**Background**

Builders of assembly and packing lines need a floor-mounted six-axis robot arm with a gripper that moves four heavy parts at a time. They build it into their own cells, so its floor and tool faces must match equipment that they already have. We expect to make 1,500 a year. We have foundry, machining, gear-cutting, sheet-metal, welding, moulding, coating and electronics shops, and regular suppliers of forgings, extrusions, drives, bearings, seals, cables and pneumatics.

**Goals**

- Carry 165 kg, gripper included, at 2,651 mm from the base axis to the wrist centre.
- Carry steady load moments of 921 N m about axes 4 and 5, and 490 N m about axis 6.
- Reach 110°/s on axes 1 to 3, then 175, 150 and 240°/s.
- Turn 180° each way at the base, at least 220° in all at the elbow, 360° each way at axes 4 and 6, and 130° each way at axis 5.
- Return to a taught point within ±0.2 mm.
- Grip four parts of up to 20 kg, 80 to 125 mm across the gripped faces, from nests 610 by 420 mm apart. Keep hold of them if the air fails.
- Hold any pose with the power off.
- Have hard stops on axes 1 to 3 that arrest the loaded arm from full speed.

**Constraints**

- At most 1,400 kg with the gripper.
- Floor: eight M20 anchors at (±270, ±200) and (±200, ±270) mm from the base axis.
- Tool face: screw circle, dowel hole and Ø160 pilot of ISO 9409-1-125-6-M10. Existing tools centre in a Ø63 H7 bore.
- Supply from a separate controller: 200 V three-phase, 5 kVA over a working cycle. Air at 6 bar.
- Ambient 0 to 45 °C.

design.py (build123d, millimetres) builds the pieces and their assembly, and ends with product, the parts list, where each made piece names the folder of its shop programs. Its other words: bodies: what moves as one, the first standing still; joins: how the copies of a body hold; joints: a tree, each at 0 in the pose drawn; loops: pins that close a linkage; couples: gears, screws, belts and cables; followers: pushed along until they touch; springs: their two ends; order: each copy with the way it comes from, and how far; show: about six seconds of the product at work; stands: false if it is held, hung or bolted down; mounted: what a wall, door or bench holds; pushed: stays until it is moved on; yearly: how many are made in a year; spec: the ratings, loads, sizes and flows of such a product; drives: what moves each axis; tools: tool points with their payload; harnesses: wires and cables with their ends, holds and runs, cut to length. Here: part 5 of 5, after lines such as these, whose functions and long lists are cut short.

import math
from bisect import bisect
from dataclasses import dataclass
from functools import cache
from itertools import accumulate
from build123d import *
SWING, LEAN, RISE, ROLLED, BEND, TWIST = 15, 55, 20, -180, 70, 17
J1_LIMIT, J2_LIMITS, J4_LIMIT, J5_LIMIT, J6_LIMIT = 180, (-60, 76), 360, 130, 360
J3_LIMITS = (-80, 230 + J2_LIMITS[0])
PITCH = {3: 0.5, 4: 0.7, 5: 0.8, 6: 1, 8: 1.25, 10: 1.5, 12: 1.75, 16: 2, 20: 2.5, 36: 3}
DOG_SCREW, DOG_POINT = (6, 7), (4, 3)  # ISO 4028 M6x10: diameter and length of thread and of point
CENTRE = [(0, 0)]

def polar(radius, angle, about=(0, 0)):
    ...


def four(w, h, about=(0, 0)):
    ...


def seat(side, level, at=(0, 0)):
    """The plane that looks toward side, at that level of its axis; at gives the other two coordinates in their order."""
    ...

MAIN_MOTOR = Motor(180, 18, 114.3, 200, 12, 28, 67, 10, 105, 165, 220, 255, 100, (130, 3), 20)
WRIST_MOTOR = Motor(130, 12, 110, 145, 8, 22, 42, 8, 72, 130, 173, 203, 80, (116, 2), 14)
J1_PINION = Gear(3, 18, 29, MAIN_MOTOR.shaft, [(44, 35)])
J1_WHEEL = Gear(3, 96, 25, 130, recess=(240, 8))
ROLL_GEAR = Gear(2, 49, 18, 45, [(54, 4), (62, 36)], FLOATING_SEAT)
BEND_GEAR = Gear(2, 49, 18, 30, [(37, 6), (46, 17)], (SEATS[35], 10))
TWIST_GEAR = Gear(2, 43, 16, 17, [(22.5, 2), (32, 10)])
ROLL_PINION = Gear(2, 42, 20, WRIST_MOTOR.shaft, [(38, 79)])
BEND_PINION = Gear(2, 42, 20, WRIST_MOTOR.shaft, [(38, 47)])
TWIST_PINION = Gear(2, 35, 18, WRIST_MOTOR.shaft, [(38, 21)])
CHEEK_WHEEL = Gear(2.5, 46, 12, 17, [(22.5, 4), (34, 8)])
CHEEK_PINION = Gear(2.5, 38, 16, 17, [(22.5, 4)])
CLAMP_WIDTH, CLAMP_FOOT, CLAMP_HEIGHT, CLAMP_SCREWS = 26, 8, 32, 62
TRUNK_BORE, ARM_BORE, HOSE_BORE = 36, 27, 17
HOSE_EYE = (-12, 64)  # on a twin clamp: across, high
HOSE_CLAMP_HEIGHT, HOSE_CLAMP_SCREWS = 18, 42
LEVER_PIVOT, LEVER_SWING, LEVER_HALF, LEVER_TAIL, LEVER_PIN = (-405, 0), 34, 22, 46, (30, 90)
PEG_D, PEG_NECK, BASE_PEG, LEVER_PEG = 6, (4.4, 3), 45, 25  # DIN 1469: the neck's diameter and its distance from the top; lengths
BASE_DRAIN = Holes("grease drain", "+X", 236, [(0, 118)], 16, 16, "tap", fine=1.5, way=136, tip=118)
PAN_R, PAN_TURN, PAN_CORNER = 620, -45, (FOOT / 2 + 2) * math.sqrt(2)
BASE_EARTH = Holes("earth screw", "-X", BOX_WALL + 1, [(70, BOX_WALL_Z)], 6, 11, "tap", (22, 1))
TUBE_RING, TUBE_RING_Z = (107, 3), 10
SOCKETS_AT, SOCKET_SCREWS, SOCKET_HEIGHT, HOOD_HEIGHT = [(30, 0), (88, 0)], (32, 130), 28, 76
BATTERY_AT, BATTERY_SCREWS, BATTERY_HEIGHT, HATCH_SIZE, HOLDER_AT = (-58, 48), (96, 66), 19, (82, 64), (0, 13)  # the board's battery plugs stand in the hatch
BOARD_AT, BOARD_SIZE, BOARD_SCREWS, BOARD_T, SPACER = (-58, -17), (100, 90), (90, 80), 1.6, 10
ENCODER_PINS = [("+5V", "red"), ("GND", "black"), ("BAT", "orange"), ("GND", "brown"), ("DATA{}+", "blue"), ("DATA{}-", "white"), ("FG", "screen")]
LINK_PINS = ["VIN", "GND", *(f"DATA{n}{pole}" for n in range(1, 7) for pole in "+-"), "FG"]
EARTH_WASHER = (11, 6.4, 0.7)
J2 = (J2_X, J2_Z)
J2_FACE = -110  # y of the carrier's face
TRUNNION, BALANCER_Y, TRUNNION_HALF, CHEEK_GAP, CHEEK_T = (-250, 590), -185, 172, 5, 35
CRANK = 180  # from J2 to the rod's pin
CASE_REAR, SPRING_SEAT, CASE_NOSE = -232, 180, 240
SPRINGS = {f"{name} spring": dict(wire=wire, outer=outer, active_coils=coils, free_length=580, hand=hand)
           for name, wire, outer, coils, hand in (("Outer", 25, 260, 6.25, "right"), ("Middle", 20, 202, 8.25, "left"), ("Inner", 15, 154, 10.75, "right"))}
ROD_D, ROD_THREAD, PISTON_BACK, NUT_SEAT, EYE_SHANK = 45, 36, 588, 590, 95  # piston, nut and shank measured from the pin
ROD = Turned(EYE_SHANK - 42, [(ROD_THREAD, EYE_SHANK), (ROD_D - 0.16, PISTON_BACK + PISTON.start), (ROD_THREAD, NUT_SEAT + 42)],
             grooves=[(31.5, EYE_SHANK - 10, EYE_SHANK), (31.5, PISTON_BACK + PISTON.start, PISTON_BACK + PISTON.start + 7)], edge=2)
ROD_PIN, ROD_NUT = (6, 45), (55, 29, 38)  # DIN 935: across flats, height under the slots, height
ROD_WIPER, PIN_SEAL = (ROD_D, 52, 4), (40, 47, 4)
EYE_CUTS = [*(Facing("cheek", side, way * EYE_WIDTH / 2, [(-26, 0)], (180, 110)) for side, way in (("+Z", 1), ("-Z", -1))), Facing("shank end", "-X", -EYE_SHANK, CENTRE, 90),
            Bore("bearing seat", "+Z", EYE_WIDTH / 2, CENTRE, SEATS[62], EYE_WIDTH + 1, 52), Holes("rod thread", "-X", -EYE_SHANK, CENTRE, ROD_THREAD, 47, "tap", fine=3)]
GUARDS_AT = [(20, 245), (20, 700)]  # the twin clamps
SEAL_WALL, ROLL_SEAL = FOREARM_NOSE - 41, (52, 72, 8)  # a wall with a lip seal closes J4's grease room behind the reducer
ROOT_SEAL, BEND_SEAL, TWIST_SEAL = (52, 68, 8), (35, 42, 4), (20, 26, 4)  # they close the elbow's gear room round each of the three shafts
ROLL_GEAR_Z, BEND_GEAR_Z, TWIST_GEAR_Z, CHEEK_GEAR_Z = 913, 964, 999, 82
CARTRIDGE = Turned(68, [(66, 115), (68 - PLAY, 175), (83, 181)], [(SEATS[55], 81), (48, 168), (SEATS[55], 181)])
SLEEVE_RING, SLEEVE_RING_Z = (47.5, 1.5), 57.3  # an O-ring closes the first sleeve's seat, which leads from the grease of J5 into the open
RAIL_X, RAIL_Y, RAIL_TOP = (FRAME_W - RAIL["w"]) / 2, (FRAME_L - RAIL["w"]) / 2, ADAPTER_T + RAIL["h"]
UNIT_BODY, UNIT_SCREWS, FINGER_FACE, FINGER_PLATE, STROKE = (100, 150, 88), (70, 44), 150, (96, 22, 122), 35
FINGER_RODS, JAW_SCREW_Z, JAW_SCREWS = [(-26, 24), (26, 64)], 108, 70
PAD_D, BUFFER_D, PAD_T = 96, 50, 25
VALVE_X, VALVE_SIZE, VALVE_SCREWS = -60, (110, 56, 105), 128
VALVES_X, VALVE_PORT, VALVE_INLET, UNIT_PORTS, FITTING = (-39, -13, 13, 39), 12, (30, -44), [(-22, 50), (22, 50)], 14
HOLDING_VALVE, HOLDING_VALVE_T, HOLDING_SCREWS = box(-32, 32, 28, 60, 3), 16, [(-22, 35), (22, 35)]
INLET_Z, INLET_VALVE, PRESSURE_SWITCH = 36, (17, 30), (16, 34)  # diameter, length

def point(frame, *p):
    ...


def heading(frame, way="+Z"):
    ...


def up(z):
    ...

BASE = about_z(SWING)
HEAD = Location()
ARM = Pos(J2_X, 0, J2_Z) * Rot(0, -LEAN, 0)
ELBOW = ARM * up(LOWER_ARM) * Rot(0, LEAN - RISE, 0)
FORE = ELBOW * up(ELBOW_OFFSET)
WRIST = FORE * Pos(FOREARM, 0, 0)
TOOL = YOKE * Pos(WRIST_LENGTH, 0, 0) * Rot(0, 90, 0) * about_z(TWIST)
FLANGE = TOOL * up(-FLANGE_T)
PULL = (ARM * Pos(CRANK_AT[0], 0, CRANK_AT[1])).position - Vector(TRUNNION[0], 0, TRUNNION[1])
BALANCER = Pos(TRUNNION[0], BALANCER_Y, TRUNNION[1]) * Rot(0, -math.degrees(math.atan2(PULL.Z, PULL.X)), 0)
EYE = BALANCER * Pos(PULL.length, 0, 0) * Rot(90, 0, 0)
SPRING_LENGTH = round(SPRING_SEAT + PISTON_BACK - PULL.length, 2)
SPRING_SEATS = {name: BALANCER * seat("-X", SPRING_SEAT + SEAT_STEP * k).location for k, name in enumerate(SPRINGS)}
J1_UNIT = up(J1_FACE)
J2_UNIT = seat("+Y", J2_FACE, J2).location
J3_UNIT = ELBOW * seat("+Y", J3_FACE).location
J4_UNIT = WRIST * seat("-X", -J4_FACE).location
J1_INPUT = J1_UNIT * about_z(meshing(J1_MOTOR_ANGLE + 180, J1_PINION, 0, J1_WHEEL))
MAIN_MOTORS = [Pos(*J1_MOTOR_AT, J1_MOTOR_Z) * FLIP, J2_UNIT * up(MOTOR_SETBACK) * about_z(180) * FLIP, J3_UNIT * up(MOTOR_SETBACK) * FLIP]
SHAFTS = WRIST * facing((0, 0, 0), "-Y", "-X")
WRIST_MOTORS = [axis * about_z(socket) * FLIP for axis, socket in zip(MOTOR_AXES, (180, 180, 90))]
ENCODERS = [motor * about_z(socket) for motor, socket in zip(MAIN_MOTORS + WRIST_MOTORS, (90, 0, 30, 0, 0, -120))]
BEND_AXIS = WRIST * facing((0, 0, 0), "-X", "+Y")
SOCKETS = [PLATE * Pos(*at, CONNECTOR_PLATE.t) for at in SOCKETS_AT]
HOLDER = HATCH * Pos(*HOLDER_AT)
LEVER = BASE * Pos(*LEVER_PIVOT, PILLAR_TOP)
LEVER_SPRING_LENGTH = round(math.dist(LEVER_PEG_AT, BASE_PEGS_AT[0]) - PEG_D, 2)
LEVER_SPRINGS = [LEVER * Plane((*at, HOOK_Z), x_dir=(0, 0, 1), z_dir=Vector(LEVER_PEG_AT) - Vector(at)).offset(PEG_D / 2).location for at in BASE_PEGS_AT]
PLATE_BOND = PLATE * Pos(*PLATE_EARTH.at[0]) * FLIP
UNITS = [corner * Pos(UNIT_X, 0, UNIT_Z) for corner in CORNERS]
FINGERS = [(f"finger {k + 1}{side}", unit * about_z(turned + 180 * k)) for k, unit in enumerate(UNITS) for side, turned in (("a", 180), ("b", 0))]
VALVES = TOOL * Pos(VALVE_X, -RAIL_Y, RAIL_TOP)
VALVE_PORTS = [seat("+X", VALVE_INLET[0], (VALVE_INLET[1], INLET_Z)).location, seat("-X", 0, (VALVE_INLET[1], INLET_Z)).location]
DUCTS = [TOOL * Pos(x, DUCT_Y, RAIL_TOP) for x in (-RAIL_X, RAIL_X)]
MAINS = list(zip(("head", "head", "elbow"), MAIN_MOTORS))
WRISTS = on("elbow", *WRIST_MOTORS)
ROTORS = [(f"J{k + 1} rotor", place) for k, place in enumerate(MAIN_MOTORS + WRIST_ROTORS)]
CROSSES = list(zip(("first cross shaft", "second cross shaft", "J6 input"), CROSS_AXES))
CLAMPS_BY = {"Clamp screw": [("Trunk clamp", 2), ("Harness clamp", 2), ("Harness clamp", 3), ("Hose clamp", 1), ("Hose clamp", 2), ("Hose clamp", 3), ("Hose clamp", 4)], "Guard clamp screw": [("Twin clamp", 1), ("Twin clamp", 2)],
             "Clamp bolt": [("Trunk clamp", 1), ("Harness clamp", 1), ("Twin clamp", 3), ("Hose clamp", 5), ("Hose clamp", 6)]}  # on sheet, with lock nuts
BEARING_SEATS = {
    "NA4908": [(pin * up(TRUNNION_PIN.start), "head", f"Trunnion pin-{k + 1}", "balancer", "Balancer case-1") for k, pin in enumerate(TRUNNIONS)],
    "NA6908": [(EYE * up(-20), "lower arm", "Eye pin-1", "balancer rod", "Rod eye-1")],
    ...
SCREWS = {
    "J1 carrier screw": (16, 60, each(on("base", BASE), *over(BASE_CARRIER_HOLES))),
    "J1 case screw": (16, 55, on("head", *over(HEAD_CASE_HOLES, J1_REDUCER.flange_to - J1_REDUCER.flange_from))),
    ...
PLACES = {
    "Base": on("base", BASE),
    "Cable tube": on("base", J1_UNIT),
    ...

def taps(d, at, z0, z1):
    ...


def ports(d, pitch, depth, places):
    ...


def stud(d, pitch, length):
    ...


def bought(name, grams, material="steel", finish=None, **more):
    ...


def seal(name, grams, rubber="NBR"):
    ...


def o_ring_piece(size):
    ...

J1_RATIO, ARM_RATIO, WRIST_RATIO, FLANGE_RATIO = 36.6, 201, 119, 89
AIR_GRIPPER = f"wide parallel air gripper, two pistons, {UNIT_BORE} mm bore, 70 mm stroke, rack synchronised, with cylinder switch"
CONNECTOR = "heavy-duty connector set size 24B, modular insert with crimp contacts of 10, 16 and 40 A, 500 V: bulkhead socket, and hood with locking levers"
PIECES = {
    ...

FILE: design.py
    "Cheek snap ring": bought("snap ring for bores SB 72, 1.5 thick", 6, "spring steel", "blackened steel", flexible=True),
    "J1 pinion washer": bought("washer ISO 7094 M10, 11x34x3", 19),
    "Pinion washer": bought("washer ISO 7094 M8, 9x28x3", 13),
    "Rod nut": bought("hexagon slotted nut DIN 935 M36x3", 450, threads=taps(ROD_THREAD, CENTRE, 0, ROD_NUT[1])),
    "Rod pin": bought("spring pin ISO 8752 {}x{}".format(*ROD_PIN), 6, "spring steel", "blackened steel"),
    "Locating screw": bought("set screw with dog point ISO 4028 M6x10, with locking patch", 1.5, finish="blackened steel",
                             threads=[{"male": True, "d": DOG_SCREW[0], "pitch": PITCH[DOG_SCREW[0]], "from": [0, 0, DOG_SCREW[1]], "to": [0, 0, 0]}]),
    "Clamp nut": {"bought": "ISO7040 M6"},
    "Tube O-ring": o_ring_piece(TUBE_RING),
    "Sleeve O-ring": o_ring_piece(SLEEVE_RING),
    "Tool dowel": {"bought": "ISO2338 10x20"},
    "Grease plug": bought("screw plug DIN 908 M8x1", 5, finish="zinc steel", threads=stud(8, 1, 8)),
    "Grease nipple": bought("grease nipple DIN 71412 A M8x1", 4, finish="zinc steel", threads=stud(8, 1, 5.5)),
    "Drain plug": bought("socket pipe plug DIN 906 M16x1.5, magnetic", 13, finish="zinc steel", threads=stud(BASE_DRAIN.d, BASE_DRAIN.pitch, 10)),
    "Flange plug": bought("socket pipe plug DIN 906 M8x1", 2, finish="zinc steel", threads=stud(8, 1, 8)),
    "Breather": bought("gearbox breather plug M8x1, opens at 0.1 bar", 9, "brass", threads=stud(8, 1, 8)),
    "Earth washer": bought("serrated lock washer DIN 6798 A 6.4", 0.4, "spring steel", "zinc steel"),
    **{name: bought(f"grooved pin with neck DIN 1469 {PEG_D}x{length}", length // 5, finish="zinc steel") for name, length in (("Base peg", BASE_PEG), ("Lever peg", LEVER_PEG))},
    "Trunk boot": seal("conical cable grommet for a bore of 100, CR", 70, "CR"),
    **{name: seal("rotary shaft lip seal {}x{}x{} FKM".format(*size), grams, "FKM")
       for name, size, grams in (("Roll shaft seal", ROLL_SEAL, 30), ("Root seal", ROOT_SEAL, 24), ("Bend shaft seal", BEND_SEAL, 3), ("Twist shaft seal", TWIST_SEAL, 2))},
    "Pin seal": seal("lip seal for needle bearings G {}x{}x{} NBR".format(*PIN_SEAL), 3),
    "Rod wiper": seal("wiper lip seal {}x{}x{} NBR".format(*ROD_WIPER), 4),
    "Tube seal": seal("rotary shaft lip seal 110x130x12 NBR", 70),
    "Cheek seal": seal("rotary shaft lip seal 50x65x6 NBR", 14),
    "Base socket": bought(CONNECTOR, 260, "aluminium", "#8b96a5 paint"),
    "Base plug": bought(CONNECTOR, 380, "aluminium", "#8b96a5 paint"),
    "Board spacer": bought("hexagon spacer M3x10, male-female", 2, "brass", threads=stud(3, PITCH[3], 3) + taps(3, CENTRE, SPACER, SPACER - 7)),
    "Backup battery": bought("encoder backup battery 3.6 V 4 Ah, two primary ER6V cells with fuse, in a holder", 50, "ABS", "black plastic"),
    "Trunk clamp": bought(f"hinged conduit clamp {TRUNK_BORE}", 50, "PA6", "black plastic"),
    "Harness clamp": bought(f"hinged conduit clamp {ARM_BORE}", 45, "PA6", "black plastic"),
    "Twin clamp": bought(f"hinged twin conduit clamp {ARM_BORE} and {HOSE_BORE}", 140, "aluminium"),
    "Hose clamp": bought(f"hinged conduit clamp {HOSE_BORE}", 25, "PA6", "black plastic"),
    "Gripper body": bought(AIR_GRIPPER, 3000, "aluminium",
                           threads=taps(8, four(*UNIT_SCREWS), 0, 13) + ports(4, PITCH[4], 11, [seat("-X", -UNIT_BODY[0] / 2, at).location for at in HOLDING_SCREWS])),
    "Gripper finger": bought(AIR_GRIPPER, 1100, "aluminium", threads=[{"male": False, "d": 8, "pitch": PITCH[8], "from": [x, FINGER_FACE, JAW_SCREW_Z], "to": [x, FINGER_FACE - FINGER_PLATE[1], JAW_SCREW_Z]} for x in (-JAW_SCREWS / 2, JAW_SCREWS / 2)]),
    **{name: bought(f"rubber buffer {d}x{PAD_T} with M10 steel insert", grams, "rubber NR", "black rubber", threads=taps(10, CENTRE, 0, 16)) for name, d, grams in (("Jaw pad", PAD_D, 300), ("Jaw buffer", BUFFER_D, 90))},
    "Valve terminal": bought("valve terminal, four 5/2 double solenoid valves 24 V 1 W, five sensor inputs", 1100, "aluminium", "#9a9ca3 paint", threads=ports(10, 1, 10, VALVE_PORTS)),
    "Holding valve": bought("double pilot-operated check valve, flange-mounted on O-rings, with push-in fittings 6 and a manual release", 90, "aluminium"),
    "Inlet valve": bought("non-return valve M10x1 with push-in fitting 10", 35, "brass", "nickel", threads=stud(10, 1, 8)),
    "Pressure switch": bought("pressure switch M10x1, 24 V PNP, set to 4 bar, with lead", 35, "brass", "nickel", threads=stud(10, 1, 8)),
    "Hose duct": bought("slotted cable duct 40x30", 85, "PVC", "black plastic"),
}
PIECES["Balancer rod"]["threads"] = [{"male": True, "d": ROD_THREAD, "pitch": 3, "from": [0, 0, a], "to": [0, 0, b]} for a, b in ((ROD.start, ROD.grooves[0][1]), (ROD.end, ROD.grooves[1][2]))]
PIECES["Rod eye"]["threads"] = [{"male": False, "d": ROD_THREAD, "pitch": 3, "from": [-EYE_SHANK, 0, 0], "to": [EYE_CUTS[-1].depth - EYE_SHANK, 0, 0]}]


def copies(name, *numbers):
    return [f"{name}-{k}" for k in numbers or range(1, len(PLACES[name]) + 1)]


def place_of(copy):
    name, _, number = copy.rpartition("-")
    return PLACES[name][int(number) - 1][1]


BODIES = {}
for name, seats in PLACES.items():
    for copy, (body, _) in zip(copies(name), seats):
        BODIES.setdefault(body, []).append(copy)

# The keys, the tool dowel and the outer ring of the 6903 are transition fits, tapped home
PRESSED = [
    *((f"Bearing {name} {ring}-{k + 1}", s[n]) for name, seats in BEARING_SEATS.items() for k, s in enumerate(seats) for ring, n in (("inner", 2), ("outer", 4))
      if (ring == "outer" or name not in ("6910", "NA4908", "NA6908")) and s[n] != "Roll gear-1"),  # those rings slide on their sleeve and pins, and in the roll gear
    *zip(copies("Stop pad"), copies("Stop post")),
    *zip(copies("Small mitre gear"), [*copies("Cross shaft"), "Twist shaft-1"]),
    *zip(copies("Large mitre gear"), ["Bend shaft-1", "Bend input shaft-1"]),
    *zip(copies("Small key"), [shaft for shaft in (*copies("Cross shaft"), "Twist shaft-1") for _ in range(2)]),
    *zip(copies("Large key"), [shaft for shaft in ("Roll shaft-1", "Bend shaft-1", "Bend input shaft-1") for _ in range(2)]),
    *((f"{name} gear-1", f"{name} shaft-1") for name in ("Roll", "Bend", "Twist")),
    ("Cheek wheel-1", "Cross shaft-1"), ("Cheek pinion-1", "Cross shaft-2"), ("Cross shaft-3", "J6 reducer input-1"), ("Bend input shaft-1", "Wrist reducer input-2"),
    ("Rod bush-1", "Balancer case-1"), ("Rod wiper-1", "Rod bush-1"), ("Rod pin-1", "Balancer rod-1"), ("Trunk boot-1", "Cable tube-1"),
    ("Roll shaft seal-1", "Forearm-1"), ("Root seal-1", "Forearm-1"), ("Bend shaft seal-1", "Roll shaft-1"), ("Twist shaft seal-1", "Bend shaft-1"),
    ("Base peg-1", "Base-1"), ("Base peg-2", "Base-1"), ("Lever peg-1", "Stop lever-1"),
    ("Tube seal-1", "Turning head-1"), ("Cheek seal-1", "Wrist yoke-1"), ("Lever pin-1", "Base-1"), ("Lever pin-2", "Base-1"),
    *zip(copies("Eye washer"), ["Rod eye-1"] * 2 + ["Balancer case-1"] * 2), *zip(copies("Pin seal"), copies("Eye washer")),
    ("Centring ring-1", "Adapter plate-1"), ("Tool dowel-1", "Tool flange-1"),
]
WELDED = [*((side, end) for side in ("Adapter plate-1", *copies("Side rail")) for end in copies("End rail")), *(("Adapter plate-1", side) for side in copies("Side rail")),
          *zip(copies("Frame post"), copies("Side rail") * 2), *zip(copies("Outrigger"), copies("Frame post")),
          *((copy, "Floor pan-1") for copy in ("Pan rim-1", *copies("Pan lug")))]  # MIG fillets


def hinge(name, on_body, frame, way="+Z", moves=None, **more):
    return {"name": name, "type": "hinge", "on": on_body, "moves": moves or name, "at": point(frame, 0, 0, 0), "axis": heading(frame, way), **more}


def slide(name, on_body, frame, way, travel):
    return {"name": name, "type": "slide", "on": on_body, "moves": name, "at": point(frame, 0, 0, 0), "axis": heading(frame, way), "range": travel}


def rod_travel(lean):
    """How far the rod stands out of its drawn place at that angle of J2."""
    reach = math.dist(TRUNNION, J2)
    return math.dist(polar(CRANK, lean), (reach, 0)) - PULL.length

JOINTS = [
    hinge("J1", "base", J1_UNIT * up(60), moves="head", range=[SWING - J1_LIMIT, SWING + J1_LIMIT]),
    hinge("J2", "head", J2_UNIT * up(-J2_FACE), moves="lower arm", range=[limit + LEAN for limit in J2_LIMITS]),
    hinge("J3", "lower arm", J3_UNIT * up(60), "-Z", "elbow", range=[limit + LEAN - RISE for limit in J3_LIMITS]),  # the controller narrows it as J2 moves
    hinge("J4", "elbow", J4_UNIT * up(30), "-Z", "wrist", range=[-J4_LIMIT - ROLLED, J4_LIMIT - ROLLED]),
    hinge("J5", "wrist", WRIST, "-Y", "yoke", range=[-J5_LIMIT - BEND, J5_LIMIT - BEND]),  # of the bare wrist: far bent, this gripper can meet the forearm
    hinge("J6", "yoke", FLANGE * up(-30), moves="tool", range=[-J6_LIMIT - TWIST, J6_LIMIT - TWIST]),
    hinge("stop lever", "base", LEVER, range=[-LEVER_SWING, LEVER_SWING]),
    hinge("balancer", "head", BALANCER, "+Y"),
    slide("balancer rod", "balancer", BALANCER * Pos(CASE_NOSE - 25, 0, 0), "+X", [rod_travel(0) - 1, rod_travel(J2_LIMITS[1]) + 1]),
    hinge("J1 input", "head", J1_INPUT * up(80)),
    *(hinge(body, carrier, place) for (carrier, _), (body, place) in zip(MAINS + WRISTS, ROTORS)),
    hinge("roll shaft", "elbow", SHAFTS * up(ROLL_GEAR_Z - 8)),
    # The bend shaft runs in the wrist housing and the roll gear, the twist shaft in the bend shaft and the first cross shaft
    # in the wrist housing; each is hinged on the link that holds the spur gear it meshes with
    hinge("bend shaft", "elbow", SHAFTS * up(CARTRIDGE.start)),
    hinge("J5 input", "yoke", BEND_AXIS * up(100)),
    hinge("twist shaft", "elbow", SHAFTS * up(42)),
    *(hinge(body, "yoke", place * up(60)) for body, place in CROSSES),
    *(slide(body, "tool", place * Pos(FINGER_RODS[1][0], 0, FINGER_RODS[1][1]), "-Y", [0, STROKE]) for body, place in FINGERS),
]


def couple(follows, drive, ratio, follower, driver, **more):
    return {"follows": follows, "drive": drive, "ratio": ratio, "between": [follower, driver], **more}


# Rolling the wrist also turns the bend and twist shafts once a turn, and bending it turns the twist shaft likewise; the controller
# adds these shares at the motors. A couple has one driver, so they are left out here
COUPLES = [
    couple("J1 input", "J1", -J1_RATIO, "J1 reducer input-1", "J1 reducer carrier-1", unit=True),
    couple("J1 rotor", "J1 input", J1_WHEEL.teeth / J1_PINION.teeth, "J1 pinion-1", "J1 wheel-1"),
    couple("J2 rotor", "J2", -ARM_RATIO, "Arm reducer input-1", "Arm reducer carrier-1", unit=True),
    couple("J3 rotor", "J3", -ARM_RATIO, "Arm reducer input-2", "Arm reducer carrier-2", unit=True),
    couple("roll shaft", "J4", WRIST_RATIO, "Wrist reducer input-1", "Wrist reducer carrier-1", unit=True),
    couple("J4 rotor", "roll shaft", ROLL_GEAR.teeth / ROLL_PINION.teeth, "Roll pinion-1", "Roll gear-1"),
    couple("J5 input", "J5", -WRIST_RATIO, "Wrist reducer input-2", "J5 reducer carrier-1", unit=True),
    couple("bend shaft", "J5 input", -(WRIST_RATIO + 1) / WRIST_RATIO, "Large mitre gear-1", "Large mitre gear-2"),
    couple("J5 rotor", "bend shaft", BEND_GEAR.teeth / BEND_PINION.teeth, "Bend pinion-1", "Bend gear-1"),
    couple("J6 input", "J6", -FLANGE_RATIO, "J6 reducer input-1", "J6 reducer carrier-1", unit=True),
    couple("second cross shaft", "J6 input", -1, "Small mitre gear-2", "Small mitre gear-3"),
    couple("first cross shaft", "second cross shaft", -CHEEK_PINION.teeth / CHEEK_WHEEL.teeth, "Cheek wheel-1", "Cheek pinion-1"),
    couple("twist shaft", "first cross shaft", -1, "Small mitre gear-4", "Small mitre gear-1"),
    couple("J6 rotor", "twist shaft", TWIST_GEAR.teeth / TWIST_PINION.teeth, "Twist pinion-1", "Twist gear-1"),
    *(couple(f"finger {k}b", f"finger {k}a", 1, f"Gripper finger-{2 * k}", f"Gripper finger-{2 * k - 1}", unit=True) for k in range(1, 5)),
]
MOTORS = [(f"{size} motor", k) for size in ("Main", "Wrist") for k in (1, 2, 3)]
# With 165 kg on the flange, gripper included, J2 holds 3,950 N m at worst beside the balancer (30 degrees forward), and J3 3,600;
# with that load at the wrist's full moment, 4,500 and 4,150.
RATINGS = [(3100, 7800, 110), (4850, 12000, 110), (4850, 12000, 110), (890, 2000, 175), (890, 2000, 150), (412, 1000, 240)]  # N m rated and peak, degrees a second; the wrist's reducers set its rated figures
# The motor of J6 turns with J4 as well as with J5
DRIVES = [{"joint": f"J{n + 1}", "by": [f"{motor} stator-{k}", f"{motor} rotor-{k}"], "rated": rated, "peak": peak, "speed": speed, "brake": True, **({"with": f"J{n}"} if n > 3 else {})}
          for n, ((motor, k), (rated, peak, speed)) in enumerate(zip(MOTORS, RATINGS))]
# Two pistons of 40 with rods of 18 close each clamp, at 5 and 6 bar. A jaw presses with 425 N, so a clamp holds 60 kg on its rubber pads and the
# four together 240: 2.4 times the 100 kg that the payload leaves beside the gripper.
DRIVES += [{"joint": f"finger {k}a", "by": [f"Gripper body-{k}", f"Gripper finger-{2 * k - 1}"], "rated": 1000, "peak": 1200, "speed": 100} for k in range(1, 5)]


# ------------------------------------------------------------------ order of assembly
def put(names, way="+Z", travel=60, like=None):
    """A step; way is the side it comes from, in the frame of its first copy, or of the copy named in like."""
    names = [names] if isinstance(names, str) else names
    return {"put": names, "from": heading(place_of(like or names[0]), way), "travel": travel}


def drive_in(name, *numbers):
    return put(copies(name, *numbers), travel=SCREWS[name][1] + 5)


def drive_in_sideways(name, frame, clear):
    """A ring of screws along X whose way is barred further on: each half comes from its own side."""
    return [{"put": [copy for copy in copies(name) if way * (frame.inverse() * place_of(copy)).position.Z > 0],
             "path": [heading(frame, (SCREWS[name][1] + 5, 0, 0)), heading(frame, (0, 0, way * clear))]} for way in (1, -1)]


def group(name, first, *steps):
    return {"group": name, "steps": [{"put": [first] if isinstance(first, str) else first}, *steps]}


def bearing(name, k):
    return [f"Bearing {name} inner-{k}", f"Bearing {name} outer-{k}"]


def reducer(prefix, k=1):
    """Its parts as delivered; the input gear of an arm reducer comes loose, and goes on the motor."""
    return [f"{prefix} {part}-{k}" for part in ("reducer case", "reducer carrier", "reducer input", "output seal") if (prefix, part) != ("Arm", "reducer input")]


def key_in(copy, out=0):
    return {"put": [copy], "path": [heading(place_of(copy), (3, 0, 0)), heading(place_of(copy), (0, 0, out))]} if out else put(copy, "+X", 10)


def fit_motor(n, pinion=None, washer=None):
    motor, k = MOTORS[n - 1]
    geared = [put(f"{pinion}-1", travel=80), put(washer), drive_in(f"{pinion} screw")] if pinion else [put(f"Arm reducer input-{n - 1}", "-Z", 80), drive_in("Input gear screw", n - 1)]
    return [group(f"J{n} motor", [f"{motor} {part}-{k}" for part in ("stator", "rotor", "brake", "encoder")], put(f"{motor} O-ring-{k}", travel=90), *geared),
            put(f"@J{n} motor", "-Z", 140, f"{motor} stator-{k}"), drive_in(f"{motor} screw", *range(4 * k - 3, 4 * k + 1))]


def fit_clamp(name, k):
    screw, n = next((screw, clamps.index((name, k))) for screw, clamps in CLAMPS_BY.items() if (name, k) in clamps)
    nuts = [put(copies("Clamp nut", 2 * n + 1, 2 * n + 2), travel=12)] if screw == "Clamp bolt" else []
    return [put(f"{name}-{k}", travel=20), drive_in(screw, 2 * n + 1, 2 * n + 2), *nuts]


def fit_post(k):
    return [group(f"post {k}", f"Stop post-{k}", put(f"Stop pad-{k}")), put(f"@post {k}", like=f"Stop post-{k}"), drive_in("Post screw", k)]


def fit_washer(k):
    return [put(f"Eye washer-{k}"), put(f"Pin seal-{k}")]


def locate(k, travel=15):
    return put(f"Locating screw-{k}", travel=travel)


def geared_shaft(k):
    return group(f"cross shaft {k}", f"Cross shaft-{k}", key_in(f"Small key-{2 * k - 1}"), put(f"Small mitre gear-{k}", travel=100))


def cross_unit(k, gear, *over_sleeve):
    ring = [put("Sleeve O-ring-1")] if k == 1 else []
    return [geared_shaft(k), group(f"cross unit {k}", f"Cross sleeve-{k}", *ring, put(bearing("6003", 2 * k - 1), "-Z"), put(bearing("6003", 2 * k)), put(f"@cross shaft {k}", "-Z", 90, f"Cross shaft-{k}")),
            put(f"Sleeve shim-{k}", travel=80), put(f"@cross unit {k}", "+Z", 110, f"Cross shaft-{k}"), locate(4 + k, 45), *over_sleeve, key_in(f"Small key-{2 * k}", 40), put(gear), put(f"Circlip-{k}")]


ORDER = [
    group("head", "Turning head-1", put("Tube seal-1", travel=100)),
    group("column", reducer("J1"), put("J1 O-ring-1"), put("J1 carrier O-ring-1", "-Z"), put("J1 wheel-1"), drive_in("J1 wheel screw"), put("@head", "+Z", 100, "Turning head-1"), drive_in("J1 case screw")),
    group("tube", "Cable tube-1", put("Tube O-ring-1", travel=210)),
    group("foot", "Base-1", put("@tube", like="Cable tube-1"), put("@column", "+Z", 260, "Base-1"), drive_in("J1 carrier screw")),
    {"put": ["@foot"]}, put("Drain plug-1", travel=20), put("Trunk boot-1", travel=30),
    *fit_motor(1, "J1 pinion", "J1 pinion washer-1"), put(copies("Grease plug", 1, 2), travel=12),
    put(copies("Lever pin"), travel=80), put("Stop lever-1"), put("Lever post-1", travel=110), drive_in("Post screw", 5),
    put([*copies("Base peg"), "Lever peg-1"]), put(copies("Lever spring"), "+X", 20),
    *fit_clamp("Trunk clamp", 2), *fit_clamp("Harness clamp", 3),
    group("J2 reducer", reducer("Arm", 1), put("Arm O-ring-1", travel=130), put("Arm carrier O-ring-1", "-Z")), put("@J2 reducer", "-Z", 140, "Arm reducer case-1"), drive_in("Arm case screw", *range(1, 25)),
    *fit_post(1), *fit_post(2),
    put("Lower arm-1", "-Y", 60), drive_in("J2 carrier screw"), *fit_motor(2),
    group("piston", "Balancer rod-1", put("Spring piston-1", travel=90), put("Rod nut-1"), put("Rod pin-1")),
    group("eye", "Rod eye-1", put(bearing("NA6908", 1)), *fit_washer(1), *fit_washer(2)),
    group("balancer", "Balancer case-1", put("Rod bush-1"), put("Rod wiper-1"), put("Grease nipple-4", travel=12), put(bearing("NA4908", 1)), put(bearing("NA4908", 2)), *fit_washer(3), *fit_washer(4),
          *(put(f"{name}-1", travel=430) for name in SPRINGS), put("@piston", "+Z", 690, "Balancer rod-1"), put("@eye", "+X", 60, "Rod eye-1"), locate(7), locate(8),
          put("Balancer cap-1"), drive_in("Balancer cap screw")),
    put("@balancer", "-X", 620, "Balancer case-1"),
    put("Trunnion pin-1", travel=90), drive_in("Trunnion screw", *range(1, 7)), put("Trunnion pin-2", travel=90), drive_in("Trunnion screw", *range(7, 13)),
    put("Eye pin-1", travel=170), drive_in("Eye pin screw"), put("Balancer cover-1"), drive_in("Balancer cover screw"), *(put(nipple, travel=12) for nipple in copies("Grease nipple", 1, 2, 3)),
    *fit_post(3), *fit_post(4),
    group("J3 reducer", reducer("Arm", 2), put("Arm O-ring-2", travel=130), put("Arm carrier O-ring-2", "-Z")),
    group("elbow", "Elbow housing-1", put("@J3 reducer", "-Z", 140, "Arm reducer case-2"), drive_in("Arm case screw", *range(25, 49))),
    put("@elbow", "+Y", 80, "Elbow housing-1"), drive_in("J3 carrier screw"), *fit_motor(3),
    group("bend shaft", "Bend shaft-1", put("Steady bush-1", travel=500)),
    group("cartridge", "Bearing cartridge-1", put(bearing("6006", 1), "-Z"), put(bearing("6006", 2)), put("@bend shaft", "+Z", 160, "Bend shaft-1"), key_in("Large key-3"), put("Large mitre gear-1", "-Z"), locate(3),
          put("Twist shaft-1", travel=1000), put("Twist shaft seal-1"), put("Thrust shim-1", "-Z"), put(bearing("6903", 1), "-Z"), key_in("Small key-7", -40), put("Small mitre gear-4", "-Z"), put("Circlip-4", "-Z")),
    group("roll shaft", "Roll shaft-1", key_in("Large key-1")),
    group("J4 reducer", reducer("Wrist", 1), put("Wrist carrier O-ring-1", "-Z")),
    group("wrist", "Wrist housing-1", put("Cartridge shim-1"), put("@cartridge", "+Z", 200, "Bend shaft-1"), drive_in("Cartridge screw"),
          put("@J4 reducer", "+Z", 860, "Wrist reducer case-1"), *drive_in_sideways("J4 carrier screw", WRIST, 90),
          put("Wrist O-ring-1", travel=820), put("@roll shaft", "+Z", 840, "Roll shaft-1"), put("Bend shaft seal-1", travel=100)),
    group("forearm", "Forearm-1", put("Roll shaft seal-1"), put("@wrist", "-Z", 820, "Roll shaft-1"), drive_in("J4 case screw"), put("Root seal-1", travel=160),
          put(bearing("6009", 1), travel=150), put("Root circlip-1", travel=130), key_in("Large key-2"), put("Roll gear-1", travel=130), locate(1),
          put(bearing("6006", 3), travel=90), key_in("Large key-4"), put("Bend gear-1", travel=80), locate(2), put(bearing("6003", 5)), key_in("Small key-8"), put("Twist gear-1"), put("Circlip-5")),
    put("@forearm", "+X", 150, "Forearm-1"), *drive_in_sideways("Forearm screw", FORE, 90),
    *(step for k, name in enumerate(("Roll", "Bend", "Twist")) for step in fit_motor(k + 4, f"{name} pinion", f"Pinion washer-{k + 1}")),
    put("Wrist yoke-1", "+X", 190),
    group("bend input", "Bend input shaft-1", key_in("Large key-5"), key_in("Large key-6"), put("Large mitre gear-2", "-Z"), locate(4)),
    group("J5 reducer", ["Wrist reducer case-2", "J5 reducer carrier-1", "Wrist reducer input-2", "Wrist output seal-2"], put("Wrist carrier O-ring-2", "-Z"), put("@bend input", "-Z", 120, "Bend input shaft-1"), put("Snap ring-1"), put("Wrist O-ring-2")),
    put("@J5 reducer", "+Z", 100, "Bend input shaft-1"), drive_in("Wrist carrier screw"), put("Reducer cap-1"), drive_in("J5 case screw"),
    *cross_unit(1, "Cheek wheel-1", put("Cheek seal-1"), put(bearing("6910", 1)), put("Cheek snap ring-1")), *cross_unit(2, "Cheek pinion-1"), put("Gear cover-1"), drive_in("Gear cover screw"),
    geared_shaft(3), group("J6 reducer", "@cross shaft 3", key_in("Small key-6"), put(reducer("J6"), "-Z", 80), put("Circlip-3"), put("J6 O-ring-1", travel=70)),
    put("@J6 reducer", "+Z", 80, "Cross shaft-3"), drive_in("J6 case screw"), put("J6 carrier O-ring-1", "-Z"), put("Tool flange-1"), drive_in("Flange screw"),
    *(put(plug, travel=12) for plug in copies("Grease nipple", 5, 6) + copies("Grease plug")[2:] + ["Flange plug-1", "Breather-1"]),  # each room first gets its measure of grease, with the outlet open
    group("head guard", "Head guard-1", *fit_clamp("Harness clamp", 1), *fit_clamp("Hose clamp", 6)), put("@head guard", "+Z", 80, "Head guard-1"), drive_in("Head guard screw"),
    put(["Lower guard-1", "Upper guard-1"]), drive_in("Arm guard screw"), *fit_clamp("Twin clamp", 1), *fit_clamp("Twin clamp", 2),
    group("elbow bracket", "Elbow bracket-1", *fit_clamp("Twin clamp", 3)), put("@elbow bracket", "+Z", 150, "Elbow bracket-1"), drive_in("Elbow bracket screw", 1, 2),
    group("hose bracket", "Hose bracket-1", *fit_clamp("Hose clamp", 5)), put("@hose bracket", like="Hose bracket-1"), drive_in("Elbow bracket screw", 3, 4),
    *fit_clamp("Harness clamp", 2), *fit_clamp("Hose clamp", 1), *fit_clamp("Hose clamp", 3), *fit_clamp("Hose clamp", 4),
    group("connector plate", "Connector plate-1", put(copies("Base socket")), drive_in("Socket screw"), put(copies("Board spacer")), put("Distribution board-1"), drive_in("Board screw"),
          put("Earth washer-1"), drive_in("Earth screw", 2)),
    group("trunk clamp", "Trunk bracket-1", *fit_clamp("Trunk clamp", 1)),
    put("Plate gasket-1"), put("@trunk clamp", "+Z", 200, "Trunk bracket-1"), drive_in("Bracket screw", 1, 2), drive_in("Earth screw", 1),
    put("@connector plate", "+Z", 60, "Connector plate-1"), drive_in("Plate screw"),
    group("battery", "Battery cover-1", put("Backup battery-1"), drive_in("Holder screw")),
    put("Battery gasket-1"), put("@battery", "+Z", 60, "Battery cover-1"), drive_in("Battery cover screw"), put(copies("Base plug")),
    group("gripper frame", "Adapter plate-1", put(copies("Side rail")), put(copies("End rail")), put(copies("Frame post")), put(copies("Outrigger"))),
    *(group(f"jaw {k}", f"Jaw-{k}", put(f"Jaw {'pad' if k % 2 else 'buffer'}-{(k + 1) // 2}", travel=20), drive_in("Pad screw", k)) for k in range(1, 9)),
    *(group(f"clamp {k}", [f"Gripper body-{k}", *copies("Gripper finger", 2 * k - 1, 2 * k)], put(f"Holding valve-{k}", "-X", 20), drive_in("Holding valve screw", 2 * k - 1, 2 * k),
            *(step for n in (2 * k - 1, 2 * k) for step in (put(f"@jaw {n}", "+Z", 30, f"Jaw-{n}"), drive_in("Jaw screw", 2 * n - 1, 2 * n)))) for k in range(1, 5)),
    group("valves", "Valve terminal-1", put("Inlet valve-1", travel=12), put("Pressure switch-1", travel=12)),
    group("gripper", "@gripper frame", put("Centring ring-1", "-Z"), put(copies("Hose duct")), drive_in("Duct screw"), put("@valves", like="Valve terminal-1"), drive_in("Valve screw"), *fit_clamp("Hose clamp", 2),
          *(put(f"@clamp {k}", "+Z", 60, "Adapter plate-1") for k in range(1, 5)), drive_in("Gripper screw")),
    put("Tool dowel-1"), put("@gripper", "+Z", 60, "Adapter plate-1"), drive_in("Adapter screw"),
    group("pan", "Floor pan-1", put("Pan rim-1"), put(copies("Pan lug"))), put("@pan", "+X", 200, "Floor pan-1"), drive_in("Bracket screw", 3, 4),
]


# ------------------------------------------------------------------ wiring
# The rails come from the controller's cabinet (5 kVA), whose stop circuit cuts the amplifiers and drops the brakes:
#   200 V three-phase, one amplifier an axis: J1 to J3 31 A rated, J4 to J6 15 A, 2.5 times that for a second; power socket > four wires > each motor's M40 or M23 plug
#     the trunk is sized for a working cycle, not for all six at rated current without pause
#   24 V brakes, one output an axis: J1 to J3 1.1 A, J4 to J6 0.5 A; power socket > two wires > the same plug
#   5 V encoders, 0.9 A, and six serial pairs: encoder socket > distribution board > screened cable > each encoder's M12 plug
#   3.6 V encoder backup: battery > distribution board
#   earth: power socket > the earth screws of base and connector plate, and each motor; the screens: each encoder > distribution board > connector plate and encoder socket
#   gripper, 24 V 0.3 A and air at 6 bar: outside hose and cable > valve terminal with its pressure switch > two hoses, a holding valve and a switch lead at each clamp
def end(copy, by, frame, at, out, **more):
    return {"on": copy, "by": by, "at": point(frame, *at), "out": heading(frame, out), **more}


def open_end(frame, at, out, **more):
    return {"by": "open", "at": point(frame, *at), "out": heading(frame, out), **more}


def clamped(copy, x=0, z=CLAMP_HEIGHT):
    return {"by": copy, "at": point(place_of(copy), x, 0, z), "along": heading(place_of(copy), "+Y")}


def breakout(frame, at, along):
    return {"at": point(frame, *at), "along": heading(frame, along)}


def led(frame, *points):
    return [point(frame, *p) for p in points]


def run(cover, *via):
    return {"via": list(via), "cover": cover}


def motor_wires(n):
    size, amps, brake = (10, 31, 1.1) if n <= 3 else (4, 15, 0.5)
    cores = [("U", size, "red", amps), ("V", size, "white", amps), ("W", size, "black", amps), ("PE", size, "green-yellow", 0), ("BRAKE+", 0.5, "orange", brake), ("BRAKE-", 0.5, "blue", brake)]
    return [[net if net == "PE" else f"J{n} {net}", f"power.{6 * n - 6 + pin}", f"motor{n}.{pin}", f"{mm2} mm2 {colour} flex 600 V", load] for pin, (net, mm2, colour, load) in enumerate(cores, 1)]


AXES = range(1, 7)
MOTOR_SIZES = [MAIN_MOTOR] * 3 + [WRIST_MOTOR] * 3
INSERT_BACK, GLAND = (0, 0, -10), (0, 0, SOCKET_HEIGHT + HOOD_HEIGHT + 24)
ARM_RUN = GUARDS_AT[1][1] - GUARDS_AT[0][1] + 2
# Through J1 they lie loose in a wide insulating sleeve, and are laid with J1 at zero. The 510 mm that stand on the axis twist each by 350 degrees a metre
# at most; the encoder cables bear 400 and the motor wires 600.
ROBOT_HARNESS = {
    "name": "Robot", "after": "@trunk clamp",
    "ends": {
        "power": end("Base socket-2", "ferrule", SOCKETS[1], INSERT_BACK, "-Z", pins={str(k + 1): point(SOCKETS[1], 8 * (k % 4) - 12, 10 * (k // 4) - 45, INSERT_BACK[2]) for k in range(37)}),
        "earth": end("Earth screw-1", "ring M6", BASE, (BASE_EARTH.level, *BASE_EARTH.at[0]), "-Z", row=heading(BASE, "-X")),
        **{f"board{n}": {"board": "Distribution board-1", "ref": f"J{n}", "keyed": "numbered sleeves"} for n in AXES},
        **{f"motor{n}": end(f"{name} stator-{k}", "M40 6" if n <= 3 else "M23 6", frame, m.power_socket, "-Z", keyed="lengths and numbered sleeves")
           for n, (name, k), m, frame in zip(AXES, MOTORS, MOTOR_SIZES, MAIN_MOTORS + WRIST_MOTORS)},
        **{f"encoder{n}": end(f"{name} encoder-{k}", "M12 8", frame, m.encoder_socket, "+X", keyed="lengths and numbered sleeves") for n, (name, k), m, frame in zip(AXES, MOTORS, MOTOR_SIZES, ENCODERS)},
    },
    "holds": {
        "base": clamped("Trunk clamp-1"), "centre": clamped("Trunk clamp-2"), "deck": clamped("Harness clamp-3"), "head": clamped("Harness clamp-1"), "gearbox": clamped("Harness clamp-2"),
        **{f"arm{k}": clamped(f"Twin clamp-{k}") for k in (1, 2, 3)},
        "J2": breakout(HEAD, (45, 175, 735), (0.5, 0.85, -0.1)), "J3": breakout(ELBOW, (150, 185, 110), (-0.4, 0, -0.9)),
        "wrist": breakout(ELBOW, (60, 200, 250), "-X"), "J6": breakout(ELBOW, (-65, 110, 255), "-Y"),
    },
    "runs": [
        run("ties", "power", 235, *led(BASE, (-365, -45, 70)), "base"), ["power", 240, *led(BASE, (-385, -30, 95), (-385, 45, 85)), "earth"], *([f"board{n}", 210 + 5 * n, "base"] for n in AXES),
        run("sleeve", "base", 790, *led(BASE, (-190, 0, 60), (-110, 0, 50), (-25, 0, 90), (0, 0, 200), (0, 0, 370)), "centre"),
        run("braid", "centre", 300, *led(HEAD, (-6, 85, 680), (8, 135, 660)), "motor1"),
        ["centre", 250, *led(HEAD, (-45, 58, 705), (-92, 50, 670)), "encoder1"],
        run("braid", "centre", 215, *led(HEAD, (0, 90, 710)), "J2"),
        run("braid", "J2", 270, *led(HEAD, (120, 290, 690)), "motor2"), ["J2", 285, *led(HEAD, (130, 300, 680)), "encoder2"],
        run("sleeve", "centre", 625, *led(HEAD, (2, 68, 685), (45, 80, 708), (88, 88, 665), (85, 85, 560), (65, 60, 440), (52, -10, 385)), "deck", 345, *led(HEAD, (58, -215, 385), (82, -305, 405)), "head", 735,
            *led(HEAD, (335, -350, 520), (300, -342, 680)), "arm1", ARM_RUN, "arm2", 760,
            *led(ARM, (-15, -340, 950), (15, -340, 1110), (140, -340, 1165)), "arm3", 715, *led(ELBOW, (362, -275, 140), (390, -100, 112), (392, 50, 116), (355, 150, 185)), "gearbox"),
        run("braid", "gearbox", 170, "J3"), run("braid", "J3", 185, *led(ELBOW, (110, 170, 20)), "motor3"), ["J3", 145, "encoder3"],
        run("braid", "gearbox", 220, "wrist"), run("braid", "wrist", 190, *led(ELBOW, (-35, 185, 252)), "J6"),
        *(run("braid", "wrist", 160, *led(ELBOW, (0, 172, z)), f"motor{n}") for n, z in ((4, 212), (5, 288))),
        *(["wrist", 175, *led(ELBOW, (-15, 180, z)), f"encoder{n}"] for n, z in ((4, 200), (5, 300))),
        run("braid", "J6", 295, *led(ELBOW, (-65, 10, 305), (-25, -60, 355)), "motor6"), ["J6", 155, *led(ELBOW, (-45, 30, 238)), "encoder6"],
    ],
    "wires": [*(wire for n in AXES for wire in motor_wires(n)), ["PE", "power.37", "earth.1", "10 mm2 green-yellow flex"]],
    "cables": [{"kind": "6x0.14 screened robot cable", "from": f"board{n}", "to": f"encoder{n}",
                "cores": [[net.format(n), str(pin), str(pin), colour, 0.15 * (pin < 3)] for pin, (net, colour) in enumerate(ENCODER_PINS, 1)]} for n in AXES],
}
ENCODER_LINK = {
    "name": "Encoder link", "after": "Distribution board-1",
    "ends": {"socket": end("Base socket-1", "ferrule", SOCKETS[0], INSERT_BACK, "-Z", row=[0, 0, 1], pitch=4), "board": {"board": "Distribution board-1", "ref": "J7"}},
    "runs": [run("twisted", "socket", 130, "board")],
    "wires": [[net, f"socket.{pin}", f"board.{pin}", f"AWG22 {colour}", 0.9 * (pin < 3)] for pin, (net, colour) in enumerate(zip(LINK_PINS, ["red", "black", *["blue", "white"] * 6, "green"]), 1)],
}
PLATE_EARTH_LEAD = {
    "name": "Plate earth", "after": "Earth screw-2",
    "ends": {"socket": end("Base socket-2", "ferrule", SOCKETS[1], (12, 48, INSERT_BACK[2]), "-Z"),
             "plate": end("Earth screw-2", "ring M6", PLATE_BOND, (0, 0, EARTH_WASHER[2]), "+X", row=heading(PLATE_BOND))},
    "runs": [["socket", 115, "plate"]],
    "wires": [["PE", "socket.1", "plate.1", "10 mm2 green-yellow flex"]],
}
BATTERY_LEAD = {
    "name": "Battery lead", "after": "@connector plate",
    "ends": {"battery": end("Backup battery-1", "lead", HOLDER, (20, 0, -BATTERY_HEIGHT), "-Z"), "board": {"board": "Distribution board-1", "ref": "J8", "out": [0, 0, 1]}},
    "runs": [run("twisted", "battery", 190, "board")],
    "wires": [["CELL1", "battery.1", "board.1", "AWG24 red", 0.001], ["GND", "battery.2", "board.2", "AWG24 black", 0.001]],
}
CABINET_CABLES = [{
    "name": f"{name.capitalize()} cable",
    "ends": {"plug": end(f"Base socket-{k + 1}", "heavy-duty 46", SOCKETS[k], GLAND, "+Z", drawn=f"Base plug-{k + 1}", amps=40, keyed="coding pins"), "cabinet": open_end(BASE, (-900, y, d / 2 + 1), "+X")},
    "runs": [["plug", 350, "cabinet"]],
    "cables": [{"kind": f"ready-made {name} cable", "d": d, "from": "plug", "to": "cabinet", "amps": amps}],
} for k, (name, d, amps, y) in enumerate((("encoder", 15, 0.9, -10), ("power", 33, 31, -90)))]

TOOL_SIGNALS = ["+24V", "0V", *(f"{signal} {k}" for signal in ("CLOSE", "OPEN", "CLOSED") for k in range(1, 5)), "AIR OK"]
CORE_COLOURS = "brown blue white green yellow grey pink red black violet orange white grey pink yellow".split()
# A spare loop under the gripper's plate lets J6 turn fully both ways
# The cell's supply is clamped to the robot's foot. From there a loop on the floor pan leads to a clamp on the head, and gives J1 its full turn.
FLOOR_LOOP = [(400, -110, 30), *((*polar(PAN_R - 25, angle), 13) for angle in (-35, -55, -75, -95)), (-150, -500, 30), (-60, -420, 70), (170, -430, 130), (262, -425, 270)]
DRESS_PACK = {
    "name": "Gripper supply",
    "ends": {"cell": open_end(BASE, (330, 540, 10), "-Y"),
             "air": end("Inlet valve-1", "fitting", place_of("Inlet valve-1"), (0, 0, INLET_VALVE[1]), "+Z"), "signals": end("Valve terminal-1", "M12 17", VALVES, (*VALVE_INLET, 14), "+X")},
    "holds": {**{f"arm{k}": clamped(f"Twin clamp-{k}", *HOSE_EYE) for k in (1, 2, 3)}, **{name: clamped(copy, 0, HOSE_CLAMP_HEIGHT) for name, copy in zip(("gearbox", "frame", "wrist", "foot", "arch", "head"), copies("Hose clamp"))},
              "valves": breakout(TOOL, (130, -412, 84), "-X")},
    "runs": [run("sleeve", "cell", 560, "foot", 2050, *led(HEAD, *FLOOR_LOOP), "head", 530, *led(HEAD, (295, -415, 560), (255, -385, 690)),
                 "arm1", ARM_RUN, "arm2", 780, *led(ARM, (-30, -372, 950), (5, -372, 1120), (140, -372, 1180)), "arm3", 920,
                 *led(ELBOW, (375, -300, 105), (385, -110, 70), (375, 70, 80), (315, 185, 115), (232, 200, 190), (208, 162, 275)), "gearbox", 104, "arch", 1580,
                 *led(HEAD, (-490, 170, 1865), (-355, 185, 1795), (-225, 170, 1665), (-75, 120, 1570), (60, 60, 1550), (210, -15, 1595), (325, -90, 1700), (375, -135, 1840)), "wrist", 1150,
                 *led(TOOL, (90, -125, -110), (135, 0, -60), (175, 200, -40), (280, 215, -30), (270, 40, -25), (150, -130, -20)), "frame", 365, *led(TOOL, (170, -380, -22), (228, -425, 35)), "valves"),
             ["valves", 140, "air"], ["valves", 125, "signals"]],
    "cables": [{"kind": "black PU hose 10x6.5", "d": 10, "from": "cell", "to": "air"},
               {"kind": "15x0.14 robot cable", "from": "cell", "to": "signals", "cores": [[net, str(pin), str(pin), colour, 0.3 if pin < 3 else 0.05] for pin, (net, colour) in enumerate(zip(TOOL_SIGNALS, CORE_COLOURS), 1)]}],
}


def sensor_cable(start, signal):
    """A switch's lead, pinned to IEC 61076-2-104: 1 supply, 3 return, 4 signal."""
    return {"kind": "3x0.14 cable", "from": start, "to": "valve", "cores": [["+24V", "1", "1", "brown", 0.02], ["0V", "3", "3", "blue", 0.02], [signal, "4", "4", "black", 0.01]]}


PRESSURE_LEAD = {
    "name": "Pressure switch lead",
    "ends": {"switch": end("Pressure switch-1", "lead", place_of("Pressure switch-1"), (0, 0, PRESSURE_SWITCH[1]), "+Z"),
             "valve": end("Valve terminal-1", "M8 3", VALVES, (VALVES_X[0], -VALVE_SIZE[1] / 2, 14), "-Y", keyed="numbered sleeves")},
    "runs": [["switch", 110, "valve"]],
    "cables": [sensor_cable("switch", "AIR OK")],
}


def clamp_lines(k, valve, hose, lead):
    """Two air hoses and the cylinder switch's lead of one clamp. Those of the far clamps lie in the duct on their side."""
    body, unit, side, out = f"Gripper body-{k}", UNITS[k - 1], -UNIT_BODY[0] / 2, (-1) ** k

    def way(length, level, arch):
        lane, z = 8 * out * (level - 1), 12 + 3 * level
        duct = [*led(TOOL, ((VALVE_X + valve + out * RAIL_X) / 2, -300, arch)), *led(DUCTS[k - 3], (lane, -10, z), (lane, 25, z), (-25 * out, 145, 80 + 8 * level))] if k > 2 else []
        return [["valve", length, *duct, "clamp"]]

    hoses = [{"name": f"Clamp {k} {job} hose", "runs": way(hose, level + 1, 215), "cables": [{"kind": "black PU hose 6x4", "d": 6, "from": "valve", "to": "clamp"}],
              "ends": {"valve": end("Valve terminal-1", "fitting", VALVES, (valve, y, VALVE_SIZE[2] + FITTING), "+Z"), "clamp": end(f"Holding valve-{k}", "fitting", unit, (side - HOLDING_VALVE_T - FITTING, *port), "-X")}}
             for level, (job, y, port) in enumerate(zip(("close", "open"), (-VALVE_PORT, VALVE_PORT), UNIT_PORTS[::out]))]
    switch = {"name": f"Clamp {k} switch", "runs": way(lead, 0, 120),
              "ends": {"clamp": end(body, "lead", unit, (side, 0, 74), "-X"), "valve": end("Valve terminal-1", "M8 3", VALVES, (valve, VALVE_SIZE[1] / 2, 32), "+Y", keyed="numbered sleeves")},
              "cables": [sensor_cable("clamp", f"CLOSED {k}")]}
    return [*hoses, switch]


CLAMP_LINES = [(1, 180, 230), (3, 625, 575), (4, 710, 680), (2, 305, 350)]  # valve by valve: clamp, hose length, lead length
HARNESSES = [ROBOT_HARNESS, ENCODER_LINK, PLATE_EARTH_LEAD, BATTERY_LEAD, *CABINET_CABLES, DRESS_PACK, PRESSURE_LEAD,
             *(line for valve, (k, *lengths) in zip(VALVES_X, CLAMP_LINES) for line in clamp_lines(k, valve, *lengths))]

CLOSED, OPEN = ({f"finger {k}a": travel for k in range(1, 5)} for travel in (STROKE, 0))

product = {
    "name": "Six-axis industrial robot arm, 165 kg, with gripper",
    "yearly": 1500,
    "pieces": PIECES,
    "bodies": BODIES,
    "joins": [*([*pair, "press"] for pair in PRESSED), *([*pair, "weld"] for pair in WELDED), ["Steady bush-1", "Bend shaft-1", "glue"]],
    "joints": JOINTS,
    "loops": [{"between": ["balancer rod", "lower arm"], "at": point(EYE, 0, 0, 0), "axis": [0, 1, 0]}],
    "couples": COUPLES,
    "followers": [{"joint": "stop lever", "between": ["Stop lever-1", "Turning head-1"], "pushed": True}],
    "springs": [{"copy": f"{name}-1", "from": ["balancer", point(place, 0, 0, 0)], "to": ["balancer rod", point(place, 0, 0, SPRING_LENGTH)]} for name, place in SPRING_SEATS.items()]
    + [{"copy": copy, "from": ["base", point(place, 0, 0, 0)], "to": ["stop lever", point(place, 0, 0, LEVER_SPRING_LENGTH)]} for copy, place in zip(copies("Lever spring"), LEVER_SPRINGS)],
    "drives": DRIVES,
    "tools": [{"on": "Tool flange-1", "at": point(TOOL, 0, 0, 0), "payload_kg": 165}],  # the gripper's own weight counts toward the 165 kg
    "harnesses": HARNESSES,
    "order": ORDER,
    "show": [
        {"move": {"J2": 65, "J3": 45, "J4": -ROLLED, "J5": 20, "J6": -TWIST}, "seconds": 2.2},
        {"move": {"J2": 85, "J3": 35, "J5": -10}, "seconds": 1},
        {"move": CLOSED, "seconds": 0.4},
        {"move": {"J2": 65, "J3": 45, "J5": 20}, "seconds": 1},
        {"move": {"J1": -75, "J6": 90 - TWIST}, "seconds": 1.7},
        {"move": {"J2": 95, "J3": 45, "J5": -10}, "seconds": 1.2},
        {"move": OPEN, "seconds": 0.4},
        {"move": {f"J{n}": 0 for n in range(1, 7)}, "seconds": 2.4},
    ],
    "stands": False,
    "mounted": ["Base-1"],  # by eight M20 anchors, which belong to the floor
    "spec": {"grams": 1232000, "volts": 200, "watts": 5000, "celsius": [0, 45], "mates": [["Tool flange-1", "PCD 125"]]},
}
